Hello,

We supply robots and control cabinets to machine builders, who fit them into handling cells for vehicle frames and other heavy welded parts. Our range lacks a heavy arm, and we would like you to design one: a floor-mounted six-axis handling arm. We expect to take 300 a year.

It must carry 165 kg, with the load's centre on the tool axis and up to 413 mm ahead of the tool flange. Reach from the floor axis to the wrist centre is 2,745 mm. From the floor axis to the tool axis, the speeds are 110, 95, 95, 170, 145 and 220 degrees a second. Stations stand nearly all round the arm, so it must turn through at least 320 degrees on its foot. It also picks close to its own foot, so the forearm must swing through at least 180 degrees against the link below it.

Grippers bolt to an ISO 9409-1-125-6-M10 flange. They need air at 6 bar and 24 V at 1.5 A with signals, brought as far as the elbow. Our cabinet has six servo amplifiers on three-phase 200 V and a 24 V brake supply. The cell has a 25 mm steel floor plate, which we drill and tap to your drawing. Everything on the foot must stay within 850 by 850 mm. The cell builders' cranes allow 1,350 kg for the arm.

The halls are dusty, with some splashing coolant, so we need IP54. If control is lost at full speed, load and reach, the turn about the floor axis must still be stopped mechanically. Any motor must be changeable on site without lifting the arm apart.

We know you as a machinery builder with turning, milling, grinding, gear cutting, sheet metal, welding, moulding and painting, and with foundries, forges, hardeners and the usual drive and bearing suppliers behind you.

Kind regards

---

## What 165 kg at full stretch asks of each axis

The load weighs 165 × 9.81 = 1,619 N. I set the flange 260 mm ahead of the wrist centre, so the load hangs 673 mm from the wrist's bend axis: 1,619 × 0.673 = 1,090 N m, or about 1,135 with the wrist's own weight.

The reach is split into a 318 mm shoulder offset, a 1,175 mm lower arm, and a forearm 1,250 mm long and 225 mm above the elbow axis. The shoulder stops at 80° forward, where the lower arm reaches 1,157 mm: 318 + 1,157 + √(1,250² + 225²) = 2,745 mm. An offset of 300 mm would do only with the lower arm level; at 80° it would leave 2,727.

At the elbow the load alone asks 1,619 × 1.943 = 3,150 N m. With the links I estimate 4,530 N m there, and 11,190 N m at the shoulder with the arm leaning 80° forward.

## Holding the arm up, and where the motors go

| Question | Option | At the brief's limits | Verdict |
|---|---|---|---|
| Shoulder torque | Larger drive alone | 11,190 / 201 / 0.8 = 70 N m motor | Twice the motor, always holding weight |
| | Counterweight on a 0.6 m tail | 6,510 / (9.81 × 0.6) = 1.1 t | Breaks the mass limit |
| | Gas balancer | Takes 6,510 N m at 80° | Chosen |
| Elbow drive | Parallelogram from the shoulder | Locks before 180° of swing | Misses the range |
| | Motor and reducer at the elbow | 210° | Chosen |
| Wrist motors | J5 and J6 motors at the wrist | 2 × 11.5 kg × 9.81 × 1.25 m = 282 N m more on J3 | Leaves 2%, with cables through the roll axis |
| | All three behind the elbow | Three nested shafts | Chosen |

The balancer pushes from a pivot 240 mm under the shoulder to a pin 690 mm up the arm. At 80° its lever is 212 mm, so 30.7 kN gives 6.5 kN m. The upper pin is a cantilever in 42CrMo4: 32.1 kN × 56 mm on a 50 mm seat gives 146 MPa, and a tenth more with gas 30 K warmer; quenched and tempered, the steel yields at about 650.

## Six drives

Each joint has a bought cycloidal reducer whose main bearings are also the joint's bearings; at J5 a ball bearing carries the fork's other side. The rating is the weaker of reducer and motor, with the gearing at 80%.

| Axis | Total ratio | Needed, held still, N m | Rated, N m | Speed needed / geared for, deg/s |
|---|---|---|---|---|
| J1 | 157 | none | 3,136 | 110 / 122 |
| J2 | 201 | 5,520, balanced, worst pose | 5,620 | 95 / 95.5 |
| J3 | 192.75 | 4,530 | 4,900 | 95 / 100 |
| J4 | 122 | 1,135 | 1,370 | 170 / 173 |
| J5 | 119 | 1,135 | 1,225 | 145 / 177 |
| J6 | 85 | none with the load on the axis | 600 | 220 / 246 |

The J1 motor stands beside its axis and drives through a 25 : 110 gear pair. That leaves the centre free for a cable tube with an 80 mm bore.

The wrist motors drive the nested shafts through spur gears in an oil bath. J5 then turns through one mitre pair. J6 goes through a mitre pair, three spur gears and a second mitre pair. Rolling J4 also turns the J5 and J6 drives, and the controller must correct for that.

## Stopping a run-away turret

At 110 deg/s the load alone brings ½ × 165 × 3.42² × 1.92² = 3.6 kJ. With arm and rotor I estimate 6.8 kJ.

A dog on the turret running straight into two 120 mm crush tubes would lose about 60° of the circle and leave 300°, short of the 320 asked. So the dog pushes a slider that moves 10° each way before it meets a tube. With the slider centred, first contact is at 172°; the stop is at 182°, which leaves ±180° to work in. A 35 × 35 × 3 tube should fold at about 85 kN over 80 mm, which is 6.8 kJ; friction of the slider brings the total to about 7.7 kJ. A drive that still pushes can first run the turret up to the 122 deg/s it is geared for, 6.8 × (122 / 110)² = 8.4 kJ, and then adds up to 7,840 N m × 0.29 rad = 2.3 kJ, which makes 10.7. Longer tubes, over which the drive pushes further still, must be worked out, and they need a longer and wider track in the base.

## Pieces and how they are made

At 300 a year, sand casting suits the links: cores form the reducer pockets, cable ways and hollow walls in one piece.

| Pieces | Material | Process | What it asks of the shape |
|---|---|---|---|
| Base, turret, lower arm, elbow housing, wrist body, swing housing | Ductile iron | Sand cast, machined, painted | 1.5° draft, 4 mm stock on main faces, openings for cores |
| Forearm, gear cover, hub guard | Aluminium A356 | Sand cast, machined, painted | Even walls, turned or milled seats |
| Spur gears, pinions, mitre gears | 16MnCr5 | Turned, hobbed or milled, case-hardened, fits ground | Run-out for hob and broach |
| Long shafts, balancer pins, tool flange, buffer caps | 42CrMo4 | Turned, shafts also splined; shafts and balancer pins ground | Round steps, run-out behind the splines |
| Cartridges, idler and pinion pins, washers, stop block, slider | C45 | Turned or milled | Simple set-ups |
| Cable tube, spacers, crush tubes, clamp post, brackets, stop lid, connector plate | Mild steel S235 | Turned, sawn or laser cut | Stock sections and flat plates |
| J5 cover | Aluminium 6061-T6 | Turned | Round |
| Flat covers; type plate; grommet | DC01; stainless 304; NBR | Laser cut | Flat |
| Battery board | FR4 | Etched | Flat |

The forearm is aluminium because its weight hangs on J3. A 600 mm length of its tube, π × 160 × 15 × 600, is 4.5 l: 12 kg, against 32 in iron.

Motors, reducers, balancer, bearings, seals, clamps and plugs are bought.

## Lines that twist and bend

A power trunk, a signal trunk, an air hose and four leads for J1 and J2 rise through the J1 tube. They twist 180° over at least 0.6 m, which is 300 deg/m on cable rated for 360. The trunks and hose loop freely at J2 and J3 and end at a junction on the elbow, with the gripper's air coupling and M12 socket. No cable enters the wrist. One cell in the base keeps the encoders' turn counts.

## Assembly, and getting a motor out

1. The turret, with its J1 reducer, goes onto the base; the cable tube follows from below.
2. The J1 and J2 drives, the lower arm and the empty balancer follow.
3. The forearm with its nested shafts and the wrist are built on the bench. The elbow housing goes on first, then forearm and wrist, then the wrist motors.
4. The harness is threaded from the elbow down. Grease, oil and gas go in last.

The J2 and J3 motors are keyed into their reducers, and a plugged hole on each axis reaches the end screw. At J2 the hub guard and a cable clamp come off first, at J3 the top cover. The arm must be propped, because the brake leaves with the motor. For J2 the gas is let out next, since its 6,510 N m would lift the unloaded arm: 11,190 − 1,619 × 3.10 = 6,170 N m. Oil is drained before a wrist motor is pulled.

## Against the brief

The model that follows has neither the longer crush tubes nor the balancer's pressure switch yet. Its release waits for both, for the cabinet's limits for J1, J2 and J3, and for the links' weights and the motors' torque curves.

- **Payload, 165 kg at 413 mm:** holding torque isn't shown yet. The sums leave 2% in hand at J2 and 8% at J3 and J5, on estimated weights; the links must be weighed and the sums redone before release, and a shortfall needs a larger drive. The tilting ratings of the other reducers are still to be agreed with their supplier. To be tested.
- **Reach:** met, 318 + 1,157 + 1,270 = 2,745 mm. The lower arm stops 10° short of level, which costs 18 mm; the shoulder stands that much further forward on the turret, which adds nothing to J2 or J3.
- **Speeds:** the gearing allows all six. Torque at full speed is to be tested, since the J2 motor then runs near 3,200 rpm and is rated at 1,500. In the worst pose it must give 5,520 × 1.66 / 0.8 = 11.5 kW, with 5.5 rated; likewise J3 9.4 with 5, and J4 4.2 and J5 3.6 with 3 each. The maker's short-time torque curves must first cover that, or the motors must grow.
- **Turn on the foot:** met, 360° for 320. **Forearm swing:** met, 210° for 180.
- **Tool flange:** met, to the standard named: six M10 on a 125 mm circle, an 80 mm centring bore and a 10 mm pin hole.
- **Gripper lines:** met; the air union is rated for 10 bar, the tool socket for 24 V and 1.5 A.
- **Cabinet supply:** the voltages fit. J1 to J6 draw 27, 38, 31, 16, 15 and 11 A, J2 up to 114 A at its peak, and the brakes 6 A; the buyer must be asked whether the cabinet gives that.
- **Floor plate:** met; eight M20 bolts. With J2 at its peak the foot sees about 24 kN m, so with the arm over a corner the worst bolt carries 24 × √((0.308 / 0.551)² + (0.225 / 0.602)²) = 16 kN, well under the 125 kN or so to which class 8.8 is tightened.
- **Foot space:** met, 690 by 751 mm over the bare sockets, which leaves 99 mm of the 850 for the cabinet's plugs, whose cables must leave sideways.
- **Mass:** about 1,200 kg by estimate, with 1,350 allowed; to be weighed.
- **IP54:** seals, O-rings and a cable grommet are provided; to be tested.
- **Mechanical stop on the floor axis:** missed if the drive still pushes, 10.7 kJ against 7.7; the tube's folding force is to be tested. A used tube is replaced.
- **Motor change:** met, with the steps above.

Weak spots, of which the pressure switch and the cabinet's limits for J1, J2 and J3 must be put right before release and the rest stay open until agreed or tested:

- Gas 10 K colder than when charged adds more than 100 N m to J2 and uses up its margin, so the charge is set to give the full 30.7 kN at the hall's lowest temperature, by a chart of pressure against gas temperature. Without gas, the arm must not work: a pressure switch on the balancer must stop it, and its place and its lead down through J1 have still to be worked out. The J2 brake must then hold 11,190 / 201 = 56 N m and a fifth more, 67, for wear and the guessed weights, so it is ordered for 70.
- The J2 reducer is ordered for a tilting moment of 15 kN m. With J1 at its peak of 7,840 N m it would see an estimated 14.9, of which J1 brings 6.2. With the charge set for the coldest hall, gas 30 K warmer adds about 0.9 and makes 15.8. J1's amplifier, in the buyer's cabinet, must therefore be limited to 43 A, which is 5,000 N m: 15.8 − 6.2 × (1 − 5,000 / 7,840) = 13.6 kN m. At full reach J1 then takes 1.4 s to come to speed, not 0.9. The sums for the floor axis' stop don't count on this limit.
- The J2 and J3 buffers take an overtravel at low speed, not a run-away. The cabinet needs safety-rated speed limits that tighten toward the ends of travel and stop both axes before the buffers, to be agreed with the buyer; J2's forward pad stands only 1° past its 80°, so a fixed limit would cost reach.
- Gear flanks are not ground or lapped after hardening in the steps planned, so noise and backlash need testing.
- The J6 shaft turns at 1,940 rpm, with whirl estimated at 2,760. A run-up must confirm that, or a hollow bar must replace the solid one.
- The swing housing's boss for the second cross shaft is heavy and may hold a void; first castings should be cut open.

design.py (build123d, millimetres) builds the pieces and their assembly, and ends with product, the parts list, where each made piece names the folder of its shop programs. Its other words: bodies: what moves as one, the first standing still; joins: how the copies of a body hold; joints: a tree, each at 0 in the pose drawn; stops: copies that meet at the end of a range; loops: pins that close a linkage; couples: gears, screws, belts and cables; followers: pushed along until they touch; cables: drawn only; order: each copy with the way it comes from, and how far; show: about six seconds of the product at work; stands: false if it is held, hung or bolted down; mounted: what a wall, door or bench holds; pushed: stays until it is moved on; yearly: how many are made in a year; spec: the ratings, loads, sizes and flows of such a product; drives: what moves each axis; tools: tool points with their payload; tolerances: datums, sizes and fits that matter, by piece. Part 1 of 5:

FILE: design.py
"""Six-axis handling arm, 165 kg payload, 2,745 mm reach, with a gas balancer on the shoulder."""

import math
from bisect import bisect
from functools import cache
from itertools import accumulate
from typing import NamedTuple

from build123d import *


# ---------------------------------------------------------------- axes and pose

SHOULDER_HEIGHT, SHOULDER_OFFSET = 650, 318  # the offset makes up for the lower arm's stop, 10 degrees short of level
ARM_LENGTH = 1175
ELBOW_OFFSET = 225
FOREARM_LENGTH = 1250  # elbow to wrist centre
FLANGE_DISTANCE = 260  # wrist centre to tool face
PLATFORM = 25  # the floor plate that takes the anchor bolts belongs to the cell and is left out
SWIVEL, LEAN = 34, 37.5

X, Y, Z = Vector(1, 0, 0), Vector(0, 1, 0), Vector(0, 0, 1)
PITCH = {3: 0.5, 4: 0.7, 5: 0.8, 6: 1, 8: 1.25, 10: 1.5, 12: 1.75, 16: 2, 18: 1.5, 20: 2.5, 22: 1.5}
FINE = OUTLET_PLUG, ACCESS_PLUG = 18, 22  # the fine threads of the taper plugs
CLEARANCE = {3: 3.4, 4: 4.5, 5: 5.5, 6: 6.6, 8: 9, 10: 11, 12: 13.5, 16: 17.5, 20: 22}
STOCK = 4  # machining allowance of the castings
DRAFT = 1.5
PLAY = 0.04  # off the shaft, in a slip fit
PILOT_PLAY = 0.04  # off a large spigot, h6 in H7; the iron bores are ground, for want of a large boring head
TIGHT = 0.02  # on the shaft, in a press fit
SNUG = 0.01  # off the bore of a keyed gear, which is pressed on cold


def side(normal, x=0, y=0, z=0):
    """The plane through a point that looks along a main axis."""
    return Plane((x, y, z), x_dir=Y if normal.X else X, z_dir=normal)


def polar(r, angle):
    return r * math.cos(math.radians(angle)), r * math.sin(math.radians(angle))


def ring(pcd, count, start=None):
    """A bolt circle; it straddles the axes unless it has a start."""
    return [polar(pcd / 2, (180 / count if start is None else start) + 360 * k / count) for k in range(count)]


def clusters(pcd, each, step):
    """Three groups of holes, between the crankshafts of a cycloidal reducer."""
    return [polar(pcd / 2, 120 * k + step * (j - (each - 1) / 2)) for k in range(3) for j in range(each)]


def corners(u, v):
    return [(u, v), (-u, v), (-u, -v), (u, -v)]


# Frames of the links: x forward, y to the arm's left, z up. The lower arm has x along it, y forward and z to the left.
BASE = Pos(0, 0, PLATFORM)
TURRET = BASE * Rot(0, 0, SWIVEL - 90)
SHOULDER = TURRET * Pos(SHOULDER_OFFSET, 0, SHOULDER_HEIGHT) * Rot(0, -LEAN, 0)
ARM = SHOULDER * Location(Plane((0, 0, 0), x_dir=Z, z_dir=Y))
ELBOW = SHOULDER * Pos(0, 0, ARM_LENGTH) * Rot(0, LEAN, 0)
SHAFTS = ELBOW * Location(side(X, z=ELBOW_OFFSET))  # z runs down the forearm
WRIST = ELBOW * Pos(FOREARM_LENGTH, 0, ELBOW_OFFSET)


# ---------------------------------------------------------------- features

POINT, JIG_POINT = (math.tan(math.radians(angle)) for angle in (20, 31))  # height of a drill's point over its radius: carbide, and the twist drills of the jigs


class Seat(NamedTuple):
    """A round machined face or bore. The plane is its floor; it starts from a cored hole, and may have a lead-in at its mouth."""
    plane: Plane
    d: float
    height: float
    hole: float = 0
    mouth: float = 0


class Flat(NamedTuple):
    """A milled rectangle with round corners. The plane is its floor."""
    plane: Plane
    length: float
    width: float
    height: float
    r: float = 11


class Track(NamedTuple):
    """A milled piece of a ring with round corners, to an angle on both sides of the x axis. The plane is its floor."""
    plane: Plane
    inner: float
    outer: float
    angle: float
    height: float
    r: float = 10


class Holes(NamedTuple):
    """Holes that are drilled, tapped, reamed, or reamed to their floor for a gauge, down from the plane; spot is (d, height) of a counterbore whose floor is the plane."""
    plane: Plane
    points: list
    d: float
    depth: float
    kind: str = "drill"
    spot: tuple = ()
    over: float = 0  # metal that stands above the plane
    point: float = POINT

    @property
    def drill(self):
        return {"tap": round((self.d - PITCH.get(self.d, 0)) * 10 + 0.01) / 10, "ream": self.d - 0.2}.get(self.kind, self.d)

    @property
    def drilled(self):
        return self.depth + {"tap": math.ceil(2.5 * PITCH.get(self.d, 0)), "ream": 2}.get(self.kind, 0)


LEAD = 0.8  # lead-in of seats


class Circlip(NamedTuple):
    """A retaining ring for a bore, DIN 472, and its groove."""
    bore: float
    thickness: float
    groove: float
    groove_width: float
    lug: float
    back: float


LARGE_CLIP, MIDDLE_CLIP, SMALL_CLIP = Circlip(90, 3, 93.5, 3.15, 8.6, 7.6), Circlip(62, 2, 65, 2.15, 7.3, 5.5), Circlip(42, 1.75, 44.5, 1.85, 5.9, 4.1)


def section_of(points):
    """(d, z) or (d, z, chamfer) corners as (r, z) points."""
    out = []
    for before, corner, after in zip(points[-1:] + points[:-1], points, points[1:] + points[:1]):
        here = Vector(corner[0] / 2, corner[1])
        if len(corner) == 2:
            out.append((here.X, here.Y))
            continue
        for other in (before, after):
            cut = here + (Vector(other[0] / 2, other[1]) - here).normalized() * corner[2]
            out.append((cut.X, cut.Y))
    return out


def spun(points, plane=Plane.XY, mode=Mode.ADD):
    """Revolves a section about the plane's normal."""
    with BuildSketch(Plane(plane.origin, x_dir=plane.x_dir, z_dir=-plane.y_dir)) as cut:
        Polygon(*section_of(points), align=None)
    return revolve(cut.sketch, Axis(plane.origin, plane.z_dir), mode=mode)


def boss(plane, d, z0, z1, draft=0, mode=Mode.ADD):
    """A round boss or hole, d across at z0, that narrows toward z1 by its draft."""
    return spun([(0, z0), (d, z0), (d - 2 * abs(z1 - z0) * math.tan(math.radians(draft)), z1), (0, z1)], plane, mode)


def outline(plane, points, r=0):
    """A polygon with round corners."""
    area = sum(a[0] * b[1] - a[1] * b[0] for a, b in zip(points, points[1:] + points[:1]))
    with BuildSketch(plane) as shape:
        Polygon(*(points if area > 0 else points[::-1]), align=None)
        if r:
            fillet(shape.vertices(), r)
    return shape.sketch


def panel(plane, length, width, r=0, at=(0, 0)):
    return outline(plane, [(at[0] + u, at[1] + v) for u, v in corners(length / 2, width / 2)], r)


def slot(plane, length, width, angle=0):
    with BuildSketch(plane) as shape:
        SlotOverall(length, width, rotation=angle)
    return shape.sketch


def sector(plane, inner, outer, angle, r=0):
    """A piece of a ring, to an angle on both sides of the x axis, with round corners."""
    with BuildSketch(plane) as shape:
        with BuildLine():
            ThreePointArc(polar(outer, -angle), (outer, 0), polar(outer, angle))
            Line(polar(outer, angle), polar(inner, angle))
            ThreePointArc(polar(inner, angle), (inner, 0), polar(inner, -angle))
            Line(polar(inner, -angle), polar(outer, -angle))
        make_face()
        if r:
            fillet(shape.vertices(), r)
    return shape.sketch


def drop(plane, r0, r1, distance):
    """Two circles on the x axis and the tangents between them."""
    angle = math.degrees(math.acos((r0 - r1) / distance))
    (a, b), (c, d) = polar(r0, angle), polar(r1, angle)
    with BuildSketch(plane) as shape:
        with BuildLine():
            ThreePointArc((a, b), (-r0, 0), (a, -b))
            Line((a, -b), (distance + c, -d))
            ThreePointArc((distance + c, -d), (distance + r1, 0), (distance + c, d))
            Line((distance + c, d), (a, b))
        make_face()
    return shape.sketch


def spots(plane, points):
    return [Location(plane) * Pos(u, v) for u, v in points]


def cutter(feature):
    """What a machined feature takes away."""
    with BuildPart() as tool:
        if isinstance(feature, Flat):
            size = Plane.XY, feature.length, feature.width
            extrude(panel(*size, feature.r) if feature.width > 2 * feature.r else slot(*size), feature.height)
        elif isinstance(feature, Track):
            extrude(sector(Plane.XY, feature.inner, feature.outer, feature.angle, feature.r), feature.height)
        elif isinstance(feature, Seat):
            d, top, mouth = feature.d, feature.height, feature.mouth
            wall = [(d, mouth - LEAD), (d + 2 * LEAD + 0.4, mouth + 0.2), (d, mouth + 0.2)] if mouth else []
            spun([(feature.hole, 0), (d, 0), *wall, (d, top), (feature.hole, top)])
        else:
            d, drill, deep = feature.d, feature.drill, feature.drilled
            head = [(0, feature.spot[1]), (feature.spot[0], feature.spot[1]), (feature.spot[0], 0), (d, 0)] if feature.spot else [(0, feature.over), (d, feature.over)]
            step = [(d, -feature.depth), (drill, -feature.depth)] if drill < d else []
            spun([*head, *step, (drill, -deep), (0, -deep - drill / 2 * feature.point)])
    return tool.part


def machine(features):
    """Cuts the features from the part that is being built."""
    tools = [(cutter(f), spots(f.plane, getattr(f, "points", [(0, 0)])), isinstance(f, Holes)) for f in features]
    for holes in (False, True):
        if cuts := [place * tool for tool, places, drilled in tools if drilled == holes for place in places]:
            add(cuts, mode=Mode.SUBTRACT)


def threads_of(features):
    """The tapped holes among the features."""
    return [{"male": False, "d": f.d, "pitch": PITCH[f.d], "from": list(p.position), "to": list(p.position - f.plane.z_dir * f.depth)}
            for f in features if isinstance(f, Holes) and f.kind == "tap" for p in spots(f.plane, f.points)]


def thread(male, d, pitch, z0, z1, plane=Plane.XY):
    return {"male": male, "d": d, "pitch": pitch, "from": list(plane.offset(z0).origin), "to": list(plane.offset(z1).origin)}


# ---------------------------------------------------------------- flowing bodies


def section(x, y0, y1, z0, z1, n, mid, slope):
    """The outline across X at x: y0 to y1 wide at height mid, z0 to z1 high; n is how full it is above and below."""
    y, half, edges = (y0 + y1) / 2, (y1 - y0) / 2, []
    for high, power in zip((z1 - mid, z0 - mid), n):
        lean = min(slope * abs(high), 0.6 * half)
        turns = [k * math.pi / 400 for k in range(401)]
        rise = [abs(math.sin(t)) ** (2 / power) if 0 < k < 400 else 0 for k, t in enumerate(turns)]
        fine = [Vector(x, y + (half - lean * r) * math.copysign(abs(math.cos(t)) ** (2 / power), math.cos(t)), mid + high * r) for t, r in zip(turns, rise)]
        run = [0, *accumulate((b - a).length for a, b in zip(fine, fine[1:]))]
        marks = [(bisect(run, s := run[-1] * k / 12) - 1, s) for k in range(1, 12)]
        points = [fine[0], *(fine[i] + (fine[i + 1] - fine[i]) * ((s - run[i]) / (run[i + 1] - run[i])) for i, s in marks), fine[-1]]
        ways = [Vector(0, -lean, way * high).normalized() * (run[-1] / 12) for way in (1, -1)]
        edges.append(Edge.make_spline(points, ways, parameters=list(range(13)), scale=False))
    return Wire(edges)


def barrel(row, depth):
    """Rows that close an end as a barrel about Z."""
    x, y0, y1, z0, z1, n, mid = row
    y, out = (y0 + y1) / 2, []
    for f in (0.12, 0.2, 0.3, 0.4, 0.5, 0.6, 0.7, 0.8, 0.87, 0.93, 0.97, 0.99, 1):
        fz = 1 - (1 - f) ** 4 * 1.3
        out.append((x + depth * (1 - math.sqrt(1 - f * f)), y + (y0 - y) * f, y + (y1 - y) * f, mid + (z0 - mid) * fz, mid + (z1 - mid) * fz, n, mid))
    return out


def even(rows, count=40):
    """Rows at even steps, on curves that pass through the given ones and never overshoot them."""
    flat = [(*r[:5], *r[5], r[6]) for r in rows]
    steps = [math.hypot(b[0] - a[0], max(abs(v - u) for u, v in zip(a[1:5], b[1:5]))) for a, b in zip(flat, flat[1:])]
    rates = [[(v - u) / h for u, v in zip(a, b)] for a, b, h in zip(flat, flat[1:], steps)]
    slopes = [rates[0], *([2 * p * q / (p + q) if p * q > 0 else 0 for p, q in zip(a, b)] for a, b in zip(rates, rates[1:])), rates[-1]]
    out = []
    for i in range(count):
        s, k = i * sum(steps) / (count - 1), 0
        while k < len(steps) - 1 and s > steps[k]:
            s, k = s - steps[k], k + 1
        t, h = s / steps[k], steps[k]
        r = [(1 + 2 * t) * (1 - t) ** 2 * a + t * (1 - t) ** 2 * h * p + t * t * (3 - 2 * t) * b + t * t * (t - 1) * h * q for a, b, p, q in zip(flat[k], flat[k + 1], slopes[k], slopes[k + 1])]
        out.append((*r[:5], (r[5], r[6]), r[7]))
    return out


def body(rows, start, end, wall=0):
    """A smooth solid along X through rows (x, y0, y1, z0, z1, n, mid), with a barrel at each end; with a wall, the room inside it."""
    rows = [(r[0], r[1] + wall, r[2] - wall, r[3] + wall, r[4] - wall, *r[5:]) for r in rows]
    first, last = (rows[0][0] + wall, *rows[0][1:]), (rows[-1][0] - wall, *rows[-1][1:])
    rows = even(barrel(first, start - wall) + rows[1:-1] + barrel(last, wall - end)[::-1])
    near = [(rows[max(k - 1, 0)], rows[min(k + 1, len(rows) - 1)]) for k in range(len(rows))]
    steep = [min(math.hypot(1, max(abs(b[1] - a[1]), abs(b[2] - a[2])) / (b[0] - a[0])), 4) for a, b in near]
    return Solid.make_loft([section(*r, math.tan(math.radians(DRAFT)) * s) for r, s in zip(rows, steep)])


# ---------------------------------------------------------------- servo motors (bought): flange face at z = 0, shaft along +z, sockets toward +x


class Motor(NamedTuple):
    square: float
    flange: float
    across_corners: float
    pilot: float
    pcd: float
    screw: int
    flats: float  # of the eight-sided body
    body_end: float
    bell_end: float
    cap_d: float
    length: float
    shaft: float
    shoulder: float
    shaft_end: float
    end_screw: int
    key: tuple  # width, height, length
    sockets: tuple  # power and encoder, behind the flange
    o_ring: tuple
    plugs: tuple  # power and encoder

    @property
    def points(self):
        return ring(self.pcd, 4)

    @property
    def key_at(self):
        return self.shaft_end - 3 - self.key[2] / 2

    @property
    def rooms(self):
        """Stator, brake and encoder, each as (d, front, back)."""
        return [(self.flats - 16, -0.1 * self.length, -0.62 * self.length), (self.flats - 34, -0.68 * self.length, 4 - self.body_end), (self.cap_d - 16, -self.bell_end - 4, 6 - self.length)]

    @property
    def socket_planes(self):
        return [side(X, self.flats / 2 + 10, z=-self.sockets[0]), side(X, self.cap_d / 2 + 10, z=-self.sockets[1])]

    @property
    def work(self):
        return [Holes(side(Z, z=self.shaft_end), [(0, 0)], self.end_screw, 2.5 * self.end_screw + 3, "tap")]


LARGE_PLUG, POWER_PLUG, ENCODER_PLUG = (58, 2, 44, 30), (32, 1.5, 44, 24), (20, 1, 30, 15)  # thread, pitch, height of the outlet, outlet d
PLUGS = {LARGE_PLUG: "Large power plug", POWER_PLUG: "Power plug", ENCODER_PLUG: "Encoder plug"}
MAIN_MOTOR = Motor(176, 20, 233, 114.3, 200, 12, 172, 350, 384, 142, 445, 35, 13, 79, 10, (10, 8, 50), (314, 415), (122, 3), (LARGE_PLUG, ENCODER_PLUG))
ELBOW_MOTOR = MAIN_MOTOR._replace(body_end=315, bell_end=349, length=410, sockets=(279, 380))
WRIST_MOTOR = Motor(120, 10, 162, 110, 145, 8, 112, 240, 250, 88, 290, 22, 10, 45, 6, (6, 6, 25), (216, 270), (112, 2), (POWER_PLUG, ENCODER_PLUG))
SOCKET_LENGTH = 14


def octagon(motor, z, inset=0):
    half = motor.flats / 2 - inset
    cut = (motor.pcd / 2 - 0.85 * motor.screw - inset) * math.sqrt(2) - half
    return outline(side(Z, z=z), [(half, cut), (cut, half), (-cut, half), (-half, cut), (-half, -cut), (-cut, -half), (cut, -half), (half, -cut)], 5)


def o_ring_groove(bore, cord):
    return [(bore - 0.2 * cord, 0), (bore + 2.5 * cord, 0), (bore + 2.5 * cord, -0.8 * cord), (bore - 0.2 * cord, -0.8 * cord)]


@cache
def make_motor(motor):
    """The housing: flange, frame with a flute behind each screw, end bell with its tie bolts, encoder cap with its screws, and two sockets."""
    journal = motor.shaft + 8.1
    with BuildPart() as case:
        extrude(panel(Plane.XY, motor.square, motor.square), -motor.flange)
        boss(Plane.XY, motor.across_corners, 0, -motor.flange, mode=Mode.INTERSECT)
        spun([(0, 0), (motor.pilot - PLAY, 0), (motor.pilot - PLAY, 4, 0.6), (0, 4)])
        seams = [-motor.flange, -0.12 * motor.length, -0.66 * motor.length, 2 - motor.body_end]
        extrude(octagon(motor, -motor.flange, 1), motor.flange - motor.body_end)
        for front, back in zip(seams, seams[1:]):
            extrude(octagon(motor, front), back - front + 2)
        for place in spots(Plane.XY, motor.points):
            boss(Plane(place), 2.8 * motor.screw, seams[0], seams[2] + 1, mode=Mode.SUBTRACT)
        loft([octagon(motor, -motor.body_end, 1), octagon(motor, -motor.bell_end, (motor.flats - motor.cap_d) / 2 - 3)])
        spun([(0, -motor.bell_end), (motor.cap_d, -motor.bell_end), (motor.cap_d - 4, -motor.length, 5), (motor.cap_d - 40, -motor.length), (motor.cap_d - 42, 1 - motor.length), (0, 1 - motor.length)])
        for place in spots(Plane.XY, ring(motor.pcd - 3.2 * motor.screw, 4)):
            boss(Plane(place), 0.9 * motor.screw, -motor.body_end, 4 - motor.bell_end)
        for place in spots(Plane.XY, ring(motor.cap_d - 27, 4)):
            boss(Plane(place), 7, -motor.length, -motor.length - 2, 20)
        for plane, (d, *_) in zip(motor.socket_planes, motor.plugs):
            extrude(panel(plane, d + 10, d + 10, 4), -20)
            boss(plane, d, 0, SOCKET_LENGTH)
            boss(plane, d - 6, 4, SOCKET_LENGTH, mode=Mode.SUBTRACT)
        for d, front, back in motor.rooms:
            boss(Plane.XY, d, front, back, mode=Mode.SUBTRACT)
        boss(Plane.XY, journal, 4, -motor.bell_end - 4, mode=Mode.SUBTRACT)
        spun(o_ring_groove(*motor.o_ring), mode=Mode.SUBTRACT)
        for place in spots(Plane.XY, motor.points):
            boss(Plane(place), CLEARANCE[motor.screw], 0, -motor.flange, mode=Mode.SUBTRACT)
    return case.part


@cache
def make_stator(motor):
    d, front, back = motor.rooms[0]
    with BuildPart() as stator:
        spun([(0.6 * d + 2, front - 20), (0.68 * d, front - 20), (0.68 * d, front - 3, 3), (d - 10, front - 3, 3), (d - 10, front - 20), (d, front - 20),
              (d, back + 20), (d - 10, back + 20), (d - 10, back + 3, 3), (0.68 * d, back + 3, 3), (0.68 * d, back + 20), (0.6 * d + 2, back + 20)])
    return stator.part


@cache
def make_brake(motor):
    """Magnet body and pressure plate, on the two sides of the rotor's disc."""
    d, front, back = motor.rooms[1]
    bore = motor.shaft + 12
    with BuildPart() as brake:
        spun([(bore, front), (d, front), (d, back), (bore, back), (bore, back + 5), (d - 12, back + 5), (d - 12, back + 11), (bore, back + 11)])
    return brake.part


@cache
def make_encoder(motor):
    d, front, back = motor.rooms[2]
    with BuildPart() as encoder:
        spun([(52, front), (d - 10, front), (d - 10, back + 6, 2), (0, back + 6), (0, front - 14), (52, front - 14)])
    return encoder.part


@cache
def make_rotor(motor):
    """Shaft, magnets, brake disc and code disc."""
    (d, front, back), (brake_d, _, brake), (_, code, _) = motor.rooms
    journal, collar = motor.shaft + 8, motor.shaft + 24
    with BuildPart() as rotor:
        spun([(0, motor.shaft_end), (motor.shaft, motor.shaft_end, 1), (motor.shaft, motor.shoulder), (journal, motor.shoulder), (journal, front - 0.1), (collar, front - 0.1),
              (collar, front - 20), (0.6 * d, front - 20), (0.6 * d, back + 20), (collar, back + 20), (collar, back + 0.1), (journal, back + 0.1),
              (journal, brake + 10.7), (brake_d - 16, brake + 10.7), (brake_d - 16, brake + 5.3), (journal, brake + 5.3),
              (journal, code), (12, code), (12, code - 8), (48, code - 8), (48, code - 10), (0, code - 10)])
        machine([key_seat(motor.shaft, motor.key, motor.key_at), *motor.work])
    return rotor.part


@cache
def make_plug(d, pitch, height, outlet):
    """A keyed elbow plug on its socket's foot; the lead leaves along +x."""
    with BuildPart() as plug:
        spun([(d, 2), (d + 8, 2, 1), (d + 8, 20, 1), (d - 2, 20), (d - 2, height + outlet / 2 + 2, 5), (0, height + outlet / 2 + 2), (0, SOCKET_LENGTH), (d, SOCKET_LENGTH)])
        spun([(0, 0), (outlet, 0), (outlet, d - 8), (outlet + 3, d - 8), (outlet + 3, d, 1), (0, d)], side(X, z=height))
    return plug.part


# ---------------------------------------------------------------- cycloidal reducers (bought): output face at z = 0, input side toward +z


class Reducer(NamedTuple):
    ratio: float
    length: float
    carrier: float
    pilot: float
    flange_d: float
    flange: tuple  # from, to
    case_points: list
    case_screw: int
    out_points: list
    out_screw: int
    dowel: tuple  # d, place
    input_d: float
    seal_at: float  # of the O-ring on the pilot
    face_ring: float  # bore of the O-ring in the output face: inside the screws, or outside them where they pass through the carrier


REDUCERS = {
    1: Reducer(35.61, 101, 330, 380, 440, (25, 75), ring(410, 16), 12, ring(275, 12), 16, (10, (137.5, 0)), 136, 88, 236),
    2: Reducer(201, 170, 290, 345, 395, (54, 110), ring(370, 16), 12, clusters(240, 4, 20), 16, (10, (-120, 0)), 56, 125, 200),
    3: Reducer(192.75, 131, 232, 276, 321, (35, 74), ring(297, 16), 10, clusters(170, 4, 22), 16, (10, (-85, 0)), 56, 88, 136),
    4: Reducer(45, 96, 176, 196, 250, (5, 86), ring(224, 12), 10, ring(150, 12), 10, (6, (75, 0)), 76, 91, 164),
    5: Reducer(59, 80, 150, 182, 221, (32, 74), ring(201, 12), 8, clusters(124, 3, 22), 10, (6, polar(62, 60)), 36, 22, 138),
    6: Reducer(53, 62, 124, 150, 183, (16, 41), ring(167, 12), 8, ring(100, 12), 8, (6, (50, 0)), 36, 50, 70),
}
J1, J2, J3, J4, J5, J6 = REDUCERS.values()
CORD = 3  # of the reducers' O-rings
SLEEVE_TOP, SLEEVE_D, SLEEVE_BORE, SLEEVE_POINTS = 135, 150, 96, ring(132, 6)  # input sleeve of the J1 reducer
J2_COUNTERBORE, J5_COUNTERBORE = 13, 9
J5_COVER_POINTS = ring(201, 6, 0)  # between the case's own screws, which bear on its steel with 26 kN each and hold 4,700 N m
THROUGH_COUNTERBORE = 11  # J4 and J5 are screwed through their carriers
OUTPUT_RECESS = {4: 110, 6: 50}  # centring bores of the carriers
RECESS_DEPTH = 4
J5_SPIGOT = (94, 8)  # d and length: it centres the J5 carrier in the wrist body
GREASE_WAYS, GREASE_WAY_D = {1: ring(210, 3, 30), 2: ring(170, 3, 60), 3: ring(104, 3, 60)}, 14  # through the crankshafts' bores; the second one lies over the outlet
WEB = 8  # under the end screw of an input gear


def race(unit, gap):
    """Where carrier and case meet: two main bearings back to back, with the cycloid discs between them."""
    d, rim, length = unit.carrier + gap, unit.carrier + 0.5 * (unit.pilot - unit.carrier) + gap, unit.length
    return [(d, 0.14 * length - gap / 2), (rim, 0.3 * length - gap / 2), (rim, 0.7 * length + gap / 2), (d, 0.86 * length + gap / 2)]


def case_work(axis):
    unit = REDUCERS[axis]
    front, back = unit.flange
    if axis == 4:
        return [Holes(side(Z, z=back), unit.case_points, unit.case_screw, 24, "tap")]
    if axis == 5:
        return [Holes(side(Z, z=back - J5_COUNTERBORE), unit.case_points, CLEARANCE[unit.case_screw], back - front - J5_COUNTERBORE, spot=(14, J5_COUNTERBORE)),
                Holes(side(Z, z=back), J5_COVER_POINTS, 5, 10, "tap")]
    sunk = J2_COUNTERBORE * (axis == 2)
    return [Holes(side(-Z, z=front + sunk), unit.case_points, CLEARANCE[unit.case_screw], back - front - sunk, spot=(20, sunk) if sunk else ())]


def carrier_work(axis):
    unit = REDUCERS[axis]
    d, (u, v) = unit.dowel
    dowel = Holes(side(-Z), [(u, -v)], d + 0.02, 1.4 * d)
    if axis in (4, 5):
        return [dowel, Holes(side(Z, z=unit.length - THROUGH_COUNTERBORE), unit.out_points, CLEARANCE[unit.out_screw], unit.length, spot=(17.5, THROUGH_COUNTERBORE))]
    ways = [Holes(side(Z, z=unit.length), GREASE_WAYS[axis], GREASE_WAY_D, unit.length + 1)] if axis in GREASE_WAYS else []
    return [dowel, Holes(side(-Z), unit.out_points, unit.out_screw, 2 * unit.out_screw + 2, "tap"), *ways]


@cache
def make_reducer_case(axis):
    unit = REDUCERS[axis]
    (front, back), pilot, low, high = unit.flange, unit.pilot - PILOT_PLAY, min(0.125 * unit.length, unit.flange[0] - 2), unit.length - 1
    with BuildPart() as case:
        spun([(unit.carrier + 0.1, low), (pilot, low, 0.8), (pilot, front), (unit.flange_d, front, 1.5), (unit.flange_d, back, 1.5), (pilot, back), (pilot, high, 0.8),
              (unit.carrier + 0.1, high), *race(unit, 0.1)[::-1]])
        root = unit.pilot - 1.6 * CORD
        spun([(root, unit.seal_at - 2), (unit.pilot, unit.seal_at - 2), (unit.pilot, unit.seal_at + 2), (root, unit.seal_at + 2)], mode=Mode.SUBTRACT)
        machine(case_work(axis))
    return case.part


def input_collar(unit, gap):
    d, middle = unit.input_d + gap, unit.length / 2
    return [(d, middle - 12 - gap / 2), (d + 14, middle - 12 - gap / 2), (d + 14, middle + 12 + gap / 2), (d, middle + 12 + gap / 2)]


@cache
def make_reducer_carrier(axis):
    unit = REDUCERS[axis]
    bore = unit.input_d + 0.1
    with BuildPart() as carrier:
        spun([(bore, 0), (unit.carrier - PILOT_PLAY, 0, 0.8), (unit.carrier - PILOT_PLAY, 0.05 * unit.length), (unit.carrier, 0.05 * unit.length), *race(unit, 0),
              (unit.carrier, unit.length, 0.8), (bore, unit.length), *input_collar(unit, 0.1)[::-1]])
        spun(o_ring_groove(unit.face_ring, CORD), side(-Z), Mode.SUBTRACT)
        if axis == 5:
            d, length = J5_SPIGOT[0] - TIGHT, J5_SPIGOT[1]
            spun([(bore, -length), (d, -length, 0.8), (d, 0), (bore, 0)])
        if axis in OUTPUT_RECESS:
            machine([Seat(side(-Z, z=RECESS_DEPTH), OUTPUT_RECESS[axis], RECESS_DEPTH + 1, mouth=RECESS_DEPTH)])
        machine(carrier_work(axis))
    return carrier.part


SLEEVE_WORK = [Holes(side(Z, z=SLEEVE_TOP), SLEEVE_POINTS, 8, 18, "tap")]


def input_socket(axis):
    """The bore of an input gear: d, key or spline, its mouth and its floor, and the end screw behind it."""
    unit, motor = REDUCERS[axis], MAIN_MOTOR
    if axis in (2, 3):
        mouth = {2: J2_OUTPUT - J2_MOTOR_FACE, 3: J3_OUTPUT - J3_MOTOR_FACE}[axis] - motor.shoulder
        return motor.shaft, motor.key, mouth, mouth - (motor.shaft_end - motor.shoulder) - 1, motor.end_screw
    if axis == 4:
        return J4_JOURNAL, J4_SPLINE, unit.length, unit.length - J4_SPLINE.length - FLOAT, 0
    return (JOURNAL, STUB_SPLINE, 0, STUB + 1, 6) if axis == 5 else (JOURNAL, STUB_SPLINE, unit.length, unit.length - STUB - 1, 6)


@cache
def make_reducer_input(axis):
    unit = REDUCERS[axis]
    d = unit.input_d
    with BuildPart() as gear:
        if axis == 1:
            spun([(SLEEVE_BORE, 8), (d, 8), *input_collar(unit, 0), (d, unit.length + 3), (SLEEVE_D - PLAY, unit.length + 3), (SLEEVE_D - PLAY, SLEEVE_TOP, 0.8), (SLEEVE_BORE, SLEEVE_TOP)])
            machine(SLEEVE_WORK)
        else:
            bore, key, mouth, floor, screw = input_socket(axis)
            low, high = min(8, mouth), max(unit.length - 4, mouth)
            spun([(0, low), (d, low), *input_collar(unit, 0), (d, high), (0, high)])
            way = math.copysign(1, mouth - floor)
            plain = abs(mouth - floor) if axis < 4 else 1.5 if axis == 4 else STUB - key.length - 1
            machine([Seat(side(Z * way, z=mouth - way * plain), bore, plain + 1, mouth=plain)])
            if axis < 4:
                keyway(bore, key, floor, mouth)
            else:
                spline_socket(key, floor, mouth)
            boss(Plane.XY, CLEARANCE[screw] if screw else J4_TUBE[1] + 2, low, high, mode=Mode.SUBTRACT)
            if screw:
                boss(Plane.XY, 2 * screw + 2, floor - way * WEB, low if way > 0 else high, mode=Mode.SUBTRACT)
    return gear.part


# ---------------------------------------------------------------- keys and splines

SMALL_KEY, TUBE_KEY, J6_KEY = (6, 6, 16), (8, 5, 18), (6, 4, 18)  # DIN 6885 A; the tubes and the thin hub of the J6 gear take the low form


def key_depth(key):
    return 0.6 * key[1]


def keyway_top(d, key):
    return d / 2 + key[1] - key_depth(key) + 0.3


def key_seat(d, key, z):
    """A key's seat in a shaft along z, on its +x side."""
    return Flat(Plane((d / 2 - key_depth(key), 0, z), x_dir=Z, z_dir=X), key[2], key[0], key_depth(key) + 1, key[0] / 2)


def keyway(d, key, z0, z1):
    top = keyway_top(d, key)
    extrude(panel(side(Z, z=z0), top, key[0] + PLAY, at=(top / 2, 0)), z1 - z0, mode=Mode.SUBTRACT)


@cache
def make_key(key):
    with BuildPart() as part:
        extrude(slot(Plane.XY, key[2], key[0]), key[1])
    return part.part


def keyed(d, key, z):
    return Location(key_seat(d, key, z).plane)


class SplineSize(NamedTuple):
    """A side-fitting involute spline: its length in the socket, and the neck behind it in which the hob runs out."""
    module: float
    count: int
    length: float
    neck: float

    @property
    def major(self):
        return round(self.module * (self.count + 2) - 0.4, 1)

    @property
    def minor(self):
        """The bore of the socket."""
        return round(self.module * (self.count - 1.4), 1)

    @property
    def neck_d(self):
        return round(self.module * (self.count - 2.5) - 0.2, 1)


# As the wrist goes on, the pointed splines enter one after the other, J5, J6, J4, and then the pilot; each shaft is turned by its gear, through its motor's bore
J5_SPLINE, J6_SPLINE, J4_SPLINE, STUB_SPLINE = SplineSize(1, 33, 34, 12), SplineSize(0.8, 18, 28, 10), SplineSize(1.5, 34, 22, 16), SplineSize(1, 18, 15, 11)
FLOAT = 3  # end play of a long shaft in its socket


# ---------------------------------------------------------------- base

FOOT = [(345, 238), (207, 360), (-207, 360), (-345, 238), (-345, -238), (-207, -360), (207, -360), (345, -238)]
FOOT_THICKNESS, BASE_HEIGHT = 34, 250
BASE_WALL = [(0, 30), (668, 30), (572, 56), (540, 72), (528, 96), (523, 194), (511, 202), (508, BASE_HEIGHT + STOCK), (0, BASE_HEIGHT + STOCK)]
BOX_WIDTH, BOX_END, BOX_HEIGHT = 268, 364, 192  # the flat-faced boxes at front and back
REAR_BOX_HEIGHT = 248
J1_OUTPUT = 140  # the deck that carries the reducer
DECK_TOP, DECK_UNDER = J1_OUTPUT + 5, 112
WELL_D = 462  # round the reducer
ANCHOR_POINTS = corners(308, 225) + corners(207, 316)
EYE_POINTS = corners(257, 271)
ANCHOR_SEAT = FOOT_THICKNESS - 2
TUBE_D, TUBE_BORE, TUBE_POINTS = 90, 80, ring(112, 4)
PLATE_FACE, PLATE_HEIGHT, PLATE_SIZE, PLATE_THICKNESS = 354, 120, (236, 218), 4
PLATE_POINTS = corners(109, 100) + [(109, 0), (-109, 0)]
PLATE_WINDOW = (196, 180)
# The stop of J1: a dog on the turret runs in the well and pushes a slider along a track at the base's back, until it meets a crush tube at +-182 degrees
# With the rated load at full reach and speed, arm and rotor bring 6.8 kJ. A tube folds at 85 kN over 80 mm, and with the slider's friction takes 7.7 kJ in 17 degrees;
# dog and tooth then press with 260 MPa. The folded tube is replaced.
DOG_RADIUS, DOG_ANGLE, DOG_UNDER, DOG_WAY = 243, 4, 217, (496, 213)  # half the angle of dog and tooth; the way is a step in the well: d, floor
TRACK, TRACK_FLOOR, LID_SEAT = (248, 302), 198, 246  # inner and outer radius
SLIDER_ANGLE, SLIDER_TRAVEL, SLIDER_PLAY, TOOTH_RADIUS = 9, 10, 0.2, 226  # half its angle, and the degrees that it goes each way
CRUSH_TUBE, CRUSH_SCREW = (120, 35, 3), (16, 0)  # length, side and wall of a square tube; the screw's place from its tail
CRUSH_RADIUS, CRUSH_LEDGE = sum(TRACK) / 2, (TRACK_FLOOR + LID_SEAT - CRUSH_TUBE[1]) / 2  # it lies as a chord, with room for its folds all round
CRUSH_ANGLE = SLIDER_TRAVEL + SLIDER_ANGLE + math.degrees(math.atan2(CRUSH_TUBE[0] / 2, CRUSH_RADIUS - CRUSH_TUBE[1] / 2))
CRUSH_TAILS = [Plane(Rot(0, 0, 90 + sense * CRUSH_ANGLE) * Pos(CRUSH_RADIUS, sense * CRUSH_TUBE[0] / 2, CRUSH_LEDGE) * Rot(0, 0, -90 * sense)) for sense in (1, -1)]
HAUNCH_RADIUS, HAUNCH_ANGLE = 328, 52  # at the foot of the haunch that carries the track
STOP_LID, STOP_LID_POINTS = (249, 321, 50), [polar(312, angle) for angle in range(-35, 36, 14)]
ZERO_HOLE = (6, 6)  # d and depth


def radial(plane, r, angle):
    """The plane that looks outward from the normal of another, at a radius and an angle."""
    return Plane(plane.from_local_coords(polar(r, angle)), x_dir=plane.z_dir, z_dir=plane.from_local_coords(polar(1, angle)) - plane.origin)


def rearward(z):
    """The level plane at a height whose x points to the base's back."""
    return Plane((0, 0, z), x_dir=Y, z_dir=Z)


def zero_hole(plane):
    """One of a pair of reamed holes, on the two links of an axis. At the axis' zero they are parallel, and take a setting gauge with two pins."""
    return Holes(plane, [(0, 0)], *ZERO_HOLE, "gauge", over=2, point=JIG_POINT)


J1_OUTLET = radial(side(Z, z=(J1_OUTPUT + DECK_UNDER) / 2), 262, 150)  # old grease leaves under the reducer, through the deck
BASE_SIDE_HOLES = [Holes(J1_OUTLET, [(0, 0)], 16.5, 162, over=3, point=JIG_POINT), Holes(side(Z, z=J1_OUTPUT), GREASE_WAYS[1][1:2], 12, 12),
                   Holes(J1_OUTLET, [(0, 0)], OUTLET_PLUG, 14, "tap", over=3), zero_hole(radial(side(Z, z=205), 256, 30))]
BASE_WORK = [
    Flat(side(-Z), 2 * FOOT[0][0] + 90, 2 * BOX_END + 90, STOCK + 1, 40),
    Seat(side(-Z, z=DECK_UNDER), 312, STOCK + 1, TUBE_D - 14),
    Seat(side(Z, z=BASE_HEIGHT), 530, STOCK + 1, WELL_D - 10),
    Seat(side(Z, z=J1_OUTPUT), J1.carrier, 12, TUBE_D - 14, DECK_TOP - J1_OUTPUT),
    Seat(side(Z, z=DECK_UNDER - 1), TUBE_D, J1_OUTPUT - DECK_UNDER + 2, TUBE_D - 14),
    Holes(side(Z, z=J1_OUTPUT), J1.out_points, CLEARANCE[J1.out_screw], J1_OUTPUT - DECK_UNDER + 1),
    Holes(side(Z, z=J1_OUTPUT), [J1.dowel[1]], J1.dowel[0], 12, "ream"),
    Holes(side(-Z, z=DECK_UNDER), TUBE_POINTS, 6, 13, "tap"),
    Holes(side(Z, z=ANCHOR_SEAT), ANCHOR_POINTS, CLEARANCE[20], FOOT_THICKNESS, spot=(40, 4)),
    Holes(side(Z, z=ANCHOR_SEAT), EYE_POINTS, 16, FOOT_THICKNESS + 4, "tap", spot=(40, 4)),
    Flat(side(Y, y=PLATE_FACE, z=PLATE_HEIGHT), PLATE_SIZE[0] + 6, PLATE_SIZE[1] + 6, 12),
    Holes(side(Y, y=PLATE_FACE, z=PLATE_HEIGHT), PLATE_POINTS, 6, 13, "tap"),
    Seat(side(-Z, z=DECK_UNDER + 2), TUBE_D, 3, TUBE_D - 14, 2),
    Track(rearward(LID_SEAT), TRACK[0] - 12, HAUNCH_RADIUS, HAUNCH_ANGLE + 2, 10),
    Track(rearward(TRACK_FLOOR), *TRACK, CRUSH_ANGLE + 6, LID_SEAT - TRACK_FLOOR + 1),
    *[Flat(Plane(Location(tail) * Pos(25, 0)), 50, 56, LID_SEAT - CRUSH_LEDGE + 1, 10) for tail in CRUSH_TAILS],
    *[Holes(tail, [CRUSH_SCREW], 6, 11, "tap") for tail in CRUSH_TAILS],
    Holes(rearward(LID_SEAT), STOP_LID_POINTS, 6, 12, "tap"),
    *BASE_SIDE_HOLES,
]


@cache
def base_outside():
    with BuildPart() as base:
        extrude(outline(side(Z, z=-STOCK), FOOT, 30), FOOT_THICKNESS + STOCK, taper=2)
        fillet(base.edges().group_by(Axis.Z)[-1], 5)
        for sense, height in ((-1, BOX_HEIGHT), (1, REAR_BOX_HEIGHT)):
            with BuildPart() as box:
                extrude(panel(side(Z, y=sense * BOX_END / 2, z=-STOCK), BOX_WIDTH, BOX_END, 16), height + STOCK, taper=DRAFT)
                fillet(box.edges().group_by(Axis.Z)[-1], 8)
        spun(BASE_WALL)
        extrude(sector(rearward(FOOT_THICKNESS - 1), WELL_D / 2, HAUNCH_RADIUS, HAUNCH_ANGLE, 18), LID_SEAT + STOCK + 1 - FOOT_THICKNESS, taper=DRAFT)
        way, floor = DOG_WAY
        extrude(sector(rearward(BASE_HEIGHT + STOCK), WELL_D / 2 - 10, TRACK[1] - STOCK + 1, CRUSH_ANGLE + 10, 8), floor - BASE_HEIGHT - STOCK, taper=DRAFT, mode=Mode.SUBTRACT)
        spun([(0, DECK_TOP), (WELL_D - 4, DECK_TOP, 8), (WELL_D + 1, floor), (way - 2, floor), (way, BASE_HEIGHT + STOCK), (0, BASE_HEIGHT + STOCK)], mode=Mode.SUBTRACT)
    return base.part


@cache
def base_room():
    """The space under the deck, the two boxes, the hollow of the haunch, the cable hole and the window for the sockets."""
    with BuildPart() as room:
        extrude(panel(side(Z, z=-STOCK), BOX_WIDTH - 48, 2 * BOX_END - 60, 16), BOX_HEIGHT - 18)
        extrude(outline(side(X), [(200, 150), (BOX_END - 30, 150), (BOX_END - 30, 224), (318, 224), (316, 200), (TRACK[1], TRACK_FLOOR - 12), (200, TRACK_FLOOR - 12)]), PLATE_WINDOW[0] / 2 + 2, both=True)
        extrude(sector(rearward(-STOCK), 266, TRACK[1] + 2, HAUNCH_ANGLE - 6, 12), TRACK_FLOOR - 12)
        boss(Plane.XY, WELL_D + 54, DECK_UNDER - STOCK, REAR_BOX_HEIGHT, mode=Mode.SUBTRACT)
        spun([(0, -STOCK), (590, -STOCK), (560, 18), (484, 56), (480, DECK_UNDER - STOCK, 12), (TUBE_D - 2 * STOCK, DECK_UNDER - STOCK), (TUBE_D - 2 * STOCK, DECK_TOP), (0, DECK_TOP)])
        extrude(panel(side(Y, y=BOX_END - 40, z=PLATE_HEIGHT), *PLATE_WINDOW, 12), 45)
    return room.part


def make_base():
    with BuildPart() as base:
        add(base_outside())
        add(base_room(), mode=Mode.SUBTRACT)
        machine(BASE_WORK)
    return base.part


# ---------------------------------------------------------------- turret

TURRET_FOOT = J1_OUTPUT + J1.flange[1]
DRUM_D, DRUM_UNDER, DRUM_TOP = 510, 254, 365
CHEEK_FACE, J2_MOTOR_FACE = -STOCK, -95
J2_OUTPUT = CHEEK_FACE + J2.flange[1]
CHEEK = [(0, 200, 256, 396), (-90, 197, 238, 386), (-170, 194, 190, 366), (-236, 191, 96, 330)]  # y, hub radius, front at the foot and at the knee
CHEEK_KNEE, CHEEK_BACK, CHEEK_SHOULDER = 420, 16, (96, 812)
CHEEK_SLOPE = [(-105, 856), (-236, 468)]  # y, z of the sloping right face
RECESS_D = 350
FRONT_SLOT = (106, 40, -35, 388)  # length, width, y, z
PIVOT_DROP, BALANCER_PLANE, EAR_R, EAR_GAP, EAR_THICKNESS = 240, 306, 60, 88, 34
PIVOT_Z = SHOULDER_HEIGHT - PIVOT_DROP
EAR_TOP = PIVOT_Z + 49  # flat, to let the spindle pass to the J2 seat
EAR_INNER, EAR_OUTER = BALANCER_PLANE - EAR_GAP / 2 - EAR_THICKNESS, BALANCER_PLANE + EAR_GAP / 2 + EAR_THICKNESS
BEAM = [(0, [(120, 262), (256, 258), (399, 424), (388, 444), (120, 444)]), (EAR_INNER + 6, [(262, 300), (356, 298), (375, 404), (362, 438), (262, 436)])]
BEAM_ROOM = [(-30, [(130, 280), (240, 280), (370, 422), (130, 424)]), (EAR_INNER - 14, [(276, 318), (336, 318), (351, 416), (276, 416)])]  # a closed box, whose back wall ties its roof to the drum
BACK_SLOT = (110, 40, 140, 395)  # for the core's print: length, width, y, z
PIN_D = 40
J1_MODULE, J1_TEETH = 2.5, (25, 110)
J1_MOTOR_ANGLE = 217
J1_MOTOR_AT = polar(J1_MODULE * sum(J1_TEETH) / 2, J1_MOTOR_ANGLE)
CENTRE_BEARING, CENTRE_BEARING_AT = (110, 140, 16), 320  # 6822
TUBE_SEAL, TUBE_SEAL_AT = (TUBE_D, 110, 12), CENTRE_BEARING_AT + CENTRE_BEARING[2] + 4
GROMMET, GROMMET_AT = (104, 8), TUBE_SEAL_AT + TUBE_SEAL[2]  # the groove of the rubber disc that closes the tube's mouth round the cables
J1_MOTOR = side(-Z, *J1_MOTOR_AT, DRUM_TOP)
J1_MOTOR_POINTS = [(J1_MOTOR_AT[0] + u, J1_MOTOR_AT[1] + v) for u, v in MAIN_MOTOR.points]
J2_MOTOR = side(Y, SHOULDER_OFFSET, J2_MOTOR_FACE, SHOULDER_HEIGHT)
CLAMP_SCREWS, POST_AT = [(-30, 0), (30, 0)], 120
POST_FOOT, POST_POINTS = side(Z, -15.5, POST_AT, DRUM_TOP).rotated((0, 0, 180)), [(30, -12), (30, 12)]  # of the angle that carries the first clamp
LEAD_BRACKET, LEAD_BRACKET_POINTS = side(Y, -8, 0, 470), [(68, 0), (96, 0)]  # on the cheek; it holds the clamp of the J1 and J2 motors' leads over the tube
TURRET_EARTH = side(Z, -86, POST_AT - 12, DRUM_TOP).rotated((0, 0, 70))
STOP_ANGLE, STOP_RADIUS, STOP_BLOCK = 41, 236, (80, 70, 60)  # the block on the lower arm: from the arm's axis, from J2; its size
LARGE_PAD = (40, 20, 10)  # d, height and stud of the stop pad
FORWARD_STOP, CORBEL_SIDES = 81, (20, 66)  # the lean at which the block meets the pad on the turret's corbel
CORBEL_FACE = Plane(Pos(SHOULDER_OFFSET, sum(CORBEL_SIDES) / 2, SHOULDER_HEIGHT) * Rot(0, STOP_ANGLE + FORWARD_STOP - 90, 0) * Pos(STOP_RADIUS, 0, -STOP_BLOCK[0] / 2 - LARGE_PAD[1]))
CORBEL_ROOT = [(334, 352), (384, 440)]


def on_shoulder(normal, y):
    return side(normal, SHOULDER_OFFSET, y, SHOULDER_HEIGHT)


def on_pivot(normal, y):
    return side(normal, SHOULDER_OFFSET, y, PIVOT_Z)


TURRET_PORTS = [Holes(side(Z, z=DRUM_TOP), [(-165, 70), (60, 120)], 10, 28, "tap", spot=(20, 12)),
                Holes(on_shoulder(-Y, J2_MOTOR_FACE), [(0, 108), (0, -108)], 10, 32, "tap")]  # grease in and air out
LEAD_BRACKET_TAPS = Holes(LEAD_BRACKET, LEAD_BRACKET_POINTS, 6, 12, "tap")

TURRET_WORK = [
    Seat(side(-Z, z=TURRET_FOOT), 456, 14, J1.pilot - 20),
    Seat(side(-Z, z=J1_OUTPUT + J1.length + 2), J1.pilot, 29, J1.pilot - 20, J1.length + 2 - J1.flange[1]),
    Seat(side(-Z, z=CENTRE_BEARING_AT), 184, STOCK + 1, 90),
    Seat(side(-Z, z=CENTRE_BEARING_AT + CENTRE_BEARING[2] + 0.5), CENTRE_BEARING[1], CENTRE_BEARING[2] + 1.5, 90, CENTRE_BEARING[2] + 0.5),  # the outer ring floats
    Seat(side(-Z, z=TUBE_SEAL_AT), CENTRE_BEARING[1] - 10, 5, 90),
    Seat(side(-Z, z=TUBE_SEAL_AT + TUBE_SEAL[2]), TUBE_SEAL[1], TUBE_SEAL[2] + 1, 90, TUBE_SEAL[2]),
    Seat(side(-Z, z=GROMMET_AT + GROMMET[1]), GROMMET[0], GROMMET[1] + 1, 90),
    Holes(side(-Z, z=TURRET_FOOT), J1.case_points, J1.case_screw, 24, "tap"),
    Flat(side(Z, *J1_MOTOR_AT, DRUM_TOP), 184, 184, 11),
    Seat(side(Z, *J1_MOTOR_AT, DRUM_TOP - 8), MAIN_MOTOR.pilot, 9, 90, 8),
    Holes(side(Z, z=DRUM_TOP), J1_MOTOR_POINTS, MAIN_MOTOR.screw, 19, "tap"),
    Flat(side(Z, -56, POST_AT, DRUM_TOP), 96, 56, 13),
    Holes(POST_FOOT, POST_POINTS, 6, 13, "tap"),
    Holes(TURRET_EARTH, [(0, 0)], 6, 13, "tap"),
    LEAD_BRACKET_TAPS,
    Seat(on_shoulder(Y, CHEEK_FACE), 402, STOCK + 1, J2.pilot - 20),
    Seat(on_shoulder(Y, J2_OUTPUT - J2.length - 1), J2.pilot, 62, J2.pilot - 44, J2.length + 1 - J2.flange[1]),
    Holes(on_shoulder(Y, CHEEK_FACE), J2.case_points, J2.case_screw, 24, "tap"),
    Seat(on_shoulder(-Y, J2_MOTOR_FACE), 250, STOCK + 1, 90),
    Seat(on_shoulder(-Y, J2_MOTOR_FACE + 8), MAIN_MOTOR.pilot, 9, 90, 8),
    Holes(on_shoulder(-Y, J2_MOTOR_FACE), MAIN_MOTOR.points, MAIN_MOTOR.screw, 19, "tap"),
    Seat(on_pivot(Y, EAR_OUTER - 2), 72, 3),
    Seat(on_pivot(Y, EAR_INNER + 8), PIN_D, EAR_OUTER - EAR_INNER - 9, mouth=EAR_OUTER - EAR_INNER - 10),
    Holes(on_pivot(Y, EAR_OUTER - 2), ring(56, 3, 90), 6, 13, "tap"),
    Holes(CORBEL_FACE, [(0, 0)], LARGE_PAD[2], 18, "tap"),
    zero_hole(radial(side(Z, z=280), DRUM_D / 2, 120)),
    zero_hole(radial(on_shoulder(-Y, -30), 199, -26)),
    *TURRET_PORTS,
]


def cheek_outline(y, r, foot, knee, wall=0):
    """The cheek seen from the side: up the sloping front, over the hub, and down from the shoulder that stops the arm."""
    lean, r = -y * math.tan(math.radians(DRAFT)) + wall, r - wall
    hub = [(SHOULDER_OFFSET + u, SHOULDER_HEIGHT + v) for u, v in (polar(r, -33), polar(r, 50), polar(r, 128))]
    x, z = CHEEK_SHOULDER
    with BuildSketch(side(-Y, y=y)) as shape:
        with BuildLine():
            Polyline(hub[2], (x + lean, z - lean), (CHEEK_BACK + lean, DRUM_TOP), (CHEEK_BACK + 10 + lean, DRUM_UNDER + 5 + lean), (foot - wall, DRUM_UNDER + 5 + lean), (knee - 1.3 * wall, CHEEK_KNEE), hub[0])
            ThreePointArc(*hub)
        make_face()
    return shape.sketch


def past_slope(wall=0):
    (y0, z0), (y1, z1) = CHEEK_SLOPE
    return outline(side(X), [(y0 + wall + (y0 - y1) / 4, z0 + (z0 - z1) / 4), (y1 + wall - (y0 - y1) / 4, z1 - (z0 - z1) / 4), (-400, z1 - (z0 - z1) / 4), (-400, z0 + (z0 - z1) / 4)])


@cache
def turret_drum():
    """The drum over the J1 gears, with the corner that carries the motor."""
    crown, fall = DRUM_TOP + 10, 300 * math.tan(math.radians(DRAFT))
    low = TURRET_FOOT - 12
    with BuildPart() as drum:
        spun([(0, low), (446, low), (446, DRUM_UNDER - 1), (DRUM_D, DRUM_UNDER + 3, 4), (DRUM_D, DRUM_TOP - 18), (DRUM_D - 16, DRUM_TOP - 2), (DRUM_D - 60, crown + 2), (0, crown + 2)])
        extrude(panel(side(-Y), 236, 100, 10, (-118, 340)), 200, taper=DRAFT)
        extrude(outline(side(X), [(0, crown), (300, crown - fall), (300, low + 1 + fall), (0, low + 1), (-300, low + 1 + fall), (-300, crown - fall)]), 300, both=True, mode=Mode.INTERSECT)
    return drum.part


@cache
def turret_cheek():
    with BuildPart() as cheek:
        loft([cheek_outline(*row) for row in CHEEK])
        extrude(past_slope(), 600, mode=Mode.SUBTRACT)
        floor = -J2_MOTOR_FACE + STOCK
        spun([(0, floor), (RECESS_D - 8, floor, 8), (RECESS_D + 4, 260), (0, 260)], on_shoulder(-Y, 0), Mode.SUBTRACT)
    return cheek.part


@cache
def turret_beam():
    """The arm that reaches out to the balancer's two ears."""
    with BuildPart() as beam:
        loft([outline(side(-Y, y=y), points, 8) for y, points in BEAM])
        ear = drop(Plane(on_pivot(Y, EAR_INNER).origin, x_dir=-Z, z_dir=Y), EAR_R, 44, 72)
        with BuildPart() as ears:
            extrude(ear, EAR_OUTER - EAR_INNER)
            extrude(panel(side(-Y, SHOULDER_OFFSET, 0, 276), 200, 60), -EAR_OUTER, mode=Mode.SUBTRACT)
            split(bisect_by=side(Z, z=EAR_TOP), keep=Keep.BOTTOM)
            fillet(ears.faces().sort_by(Axis.Y)[-1].edges(), 5)
            extrude(panel(on_pivot(-Y, BALANCER_PLANE), 200, 2 * EAR_R + 12), EAR_GAP / 2, both=True, mode=Mode.SUBTRACT)
    return beam.part


@cache
def turret_outside():
    with BuildPart() as turret:
        add([turret_drum(), turret_cheek(), turret_beam()])
        nose = [CORBEL_FACE.from_local_coords(p) for p in ((-28, 0, -20), (-28, 0, 0), (28, 0, 0), (28, 0, -20))]
        extrude(outline(side(-Y, y=CORBEL_SIDES[1]), [(p.X, p.Z) for p in nose] + CORBEL_ROOT, 4), CORBEL_SIDES[1] - CORBEL_SIDES[0])
        extrude(sector(side(Z, z=DOG_UNDER), DOG_RADIUS - 30, DOG_RADIUS, DOG_ANGLE, 2), DRUM_UNDER + 4 - DOG_UNDER)
    return turret.part


@cache
def turret_gear_room():
    """The grease room of the J1 gears, with its two holes through the deck."""
    bore, roof, boss_face = J1.pilot - 2 * STOCK, DRUM_TOP - 28, CENTRE_BEARING_AT - STOCK
    with BuildPart() as room:
        spun([(0, TURRET_FOOT - 14), (bore, TURRET_FOOT - 14), (bore, 268), (DRUM_D - 44, 276, 8), (DRUM_D - 44, roof, 14), (186, roof, 4), (172, boss_face), (100, boss_face), (100, DRUM_TOP + 12), (0, DRUM_TOP + 12)])
        boss(side(Z, *J1_MOTOR_AT), 104, roof - 10, DRUM_TOP + 12)
    return room.part


@cache
def turret_hub_room():
    """The pocket of the J2 reducer."""
    floor = J2.length - J2_OUTPUT + 2
    with BuildPart() as room:
        spun([(0, -1), (J2.pilot - 2 * STOCK, -1), (J2.pilot - 2 * STOCK, floor - 6), (J2.pilot - 30, floor - 6), (J2.pilot - 42, floor + 1), (104, floor + 1), (104, -J2_MOTOR_FACE + STOCK + 1), (0, -J2_MOTOR_FACE + STOCK + 1)], on_shoulder(-Y, 0))
    return room.part


@cache
def turret_frame_room():
    """The hollow of cheek and beam, open at a slot in front and one at the back."""
    with BuildPart() as room:
        loft([cheek_outline(min(row[0], -20) if row[0] > -200 else -214, *row[1:], wall=20) for row in CHEEK])
        extrude(past_slope(22), 600, mode=Mode.SUBTRACT)
        extrude(panel(side(-Y, 450, 0, 760), 600, 280), 300, mode=Mode.SUBTRACT)
        loft([outline(side(-Y, y=y), points, 8) for y, points in BEAM_ROOM])
        for (length, width, y, z), depth in ((FRONT_SLOT, 108), (BACK_SLOT, -150)):
            extrude(panel(side(X, 300, y, z), length, width, 14), depth)
        boss(on_shoulder(-Y, 0), RECESS_D + 42, -20, 260, mode=Mode.SUBTRACT)
        boss(Plane.XY, DRUM_D + 2, 200, DRUM_TOP + 11, mode=Mode.SUBTRACT)
    return room.part


def make_turret():
    with BuildPart() as turret:
        add(turret_outside())
        for room in (turret_gear_room(), turret_hub_room(), turret_frame_room()):
            add(room, mode=Mode.SUBTRACT)
        machine(TURRET_WORK)
    return turret.part


# ---------------------------------------------------------------- lower arm: x along it, y forward, z to the left

ARM_PARTING, ARM_WALL, ARM_FULL = 160, 16, (4, 5)
ARM_ROWS = [(x, y0, y1, z0, z1, ARM_FULL, ARM_PARTING) for x, y0, y1, z0, z1 in [
    (-204, -204, 204, 20, 200), (160, -226, 226, 28, 206), (300, -234, 226, 36, 214), (450, -224, 204, 44, 220), (590, -208, 172, 46, 222), (700, -202, 156, 46, 224),
    (820, -210, 148, 46, 226), (950, -198, 144, 46, 232), (1070, -180, 158, 46, 238), (ARM_LENGTH + 166, -166, 166, 46, 240)]]
HUB_R, TOP_R = 204, 166
ARM_FACE = 70  # the flat inner face
SKIRT_END = CHEEK_FACE + J2.flange[1] - J2.flange[0] + 4
J3_OUTPUT, J3_MOTOR_FACE = 140, -22
SCOOP_FLOOR, SCOOP_R = J3_OUTPUT - STOCK, 232
SCOOP = [(985, 215), (950, 100), (876, 11), (800, -85), (806, -150), (860, -215)]  # the edge of the step under the elbow
HUB_WALL, TOP_WALL = J2_OUTPUT + 32, J3_OUTPUT + 28  # under the screw heads
HUB_RIM, TOP_RIM = 202, 240  # seats of the hub guard and the top cover
HUB_OPENING, TOP_OPENING = 280, 210
BALANCER_RADIUS, PIN_BOSS, PIN_SEAT, PIN_DEPTH, PIN_FLOOR = 690, 250, 50, 72, 150
WINDOW_AT, WINDOW, OBLONG = 333, (268, 76), (312, 118)
OBLONG_POINTS = corners(49, 90) + [(0, 145), (0, -145)]
ROUND_COVER_D, ROUND_POINTS = 112, ring(95, 3, 0)
COVER_SEAT = ARM_FACE + 1
STOP_PLANE = Plane((*polar(STOP_RADIUS, STOP_ANGLE), COVER_SEAT), x_dir=(*polar(1, STOP_ANGLE + 90), 0), z_dir=-Z)
STOP_POINTS = corners(28, 23)
PEG_RADIUS = 197
PEG_PLANE = side(-Z, ARM_LENGTH - PEG_RADIUS, 0, SCOOP_FLOOR + 1)
BUFFER = (40, 62, 40)  # bore, outside and length of a rubber buffer
STOP_SEAT, PEG_SEAT = 16, 40  # how deep the shanks of the two buffer caps stand in the arm; that of J2 passes through the block and dowels it
GUARD_POINTS = [polar(153, a) for a in (-20, 32, 84, 136)]
TOP_POINTS = ring(232, 6)
EXIT_AT, EXIT = (826, 24), (150, 70, 38)  # where the harness leaves
BRACKET_PLANE, BRACKET_POINTS = side(Z, 960, 50, 240), [(-22, 0), (22, 0)]
HUB_CLAMP = side(Z, z=HUB_WALL).rotated((0, 0, 160))
MID_CLAMP = Plane((WINDOW_AT, 30, 186), x_dir=Y, z_dir=-Z)  # inside the arm, behind the window
ARM_EARTH = side(Z, -58, 26, HUB_WALL).rotated((0, 0, -100))
# Tapped holes for the user's own fittings; screws blank those near the elbow
SPARE_POINTS, BLANKED_POINTS = [(748, -99), (610, 30), (580, 30), (575, -80), (545, -80), (440, -70)], [(784, -78), (776, -130), (828, 50), (816, 12)]
FRONT_PAD, FRONT_PAD_SIZE = side(Y, 856, 152, 143), (24, 54)
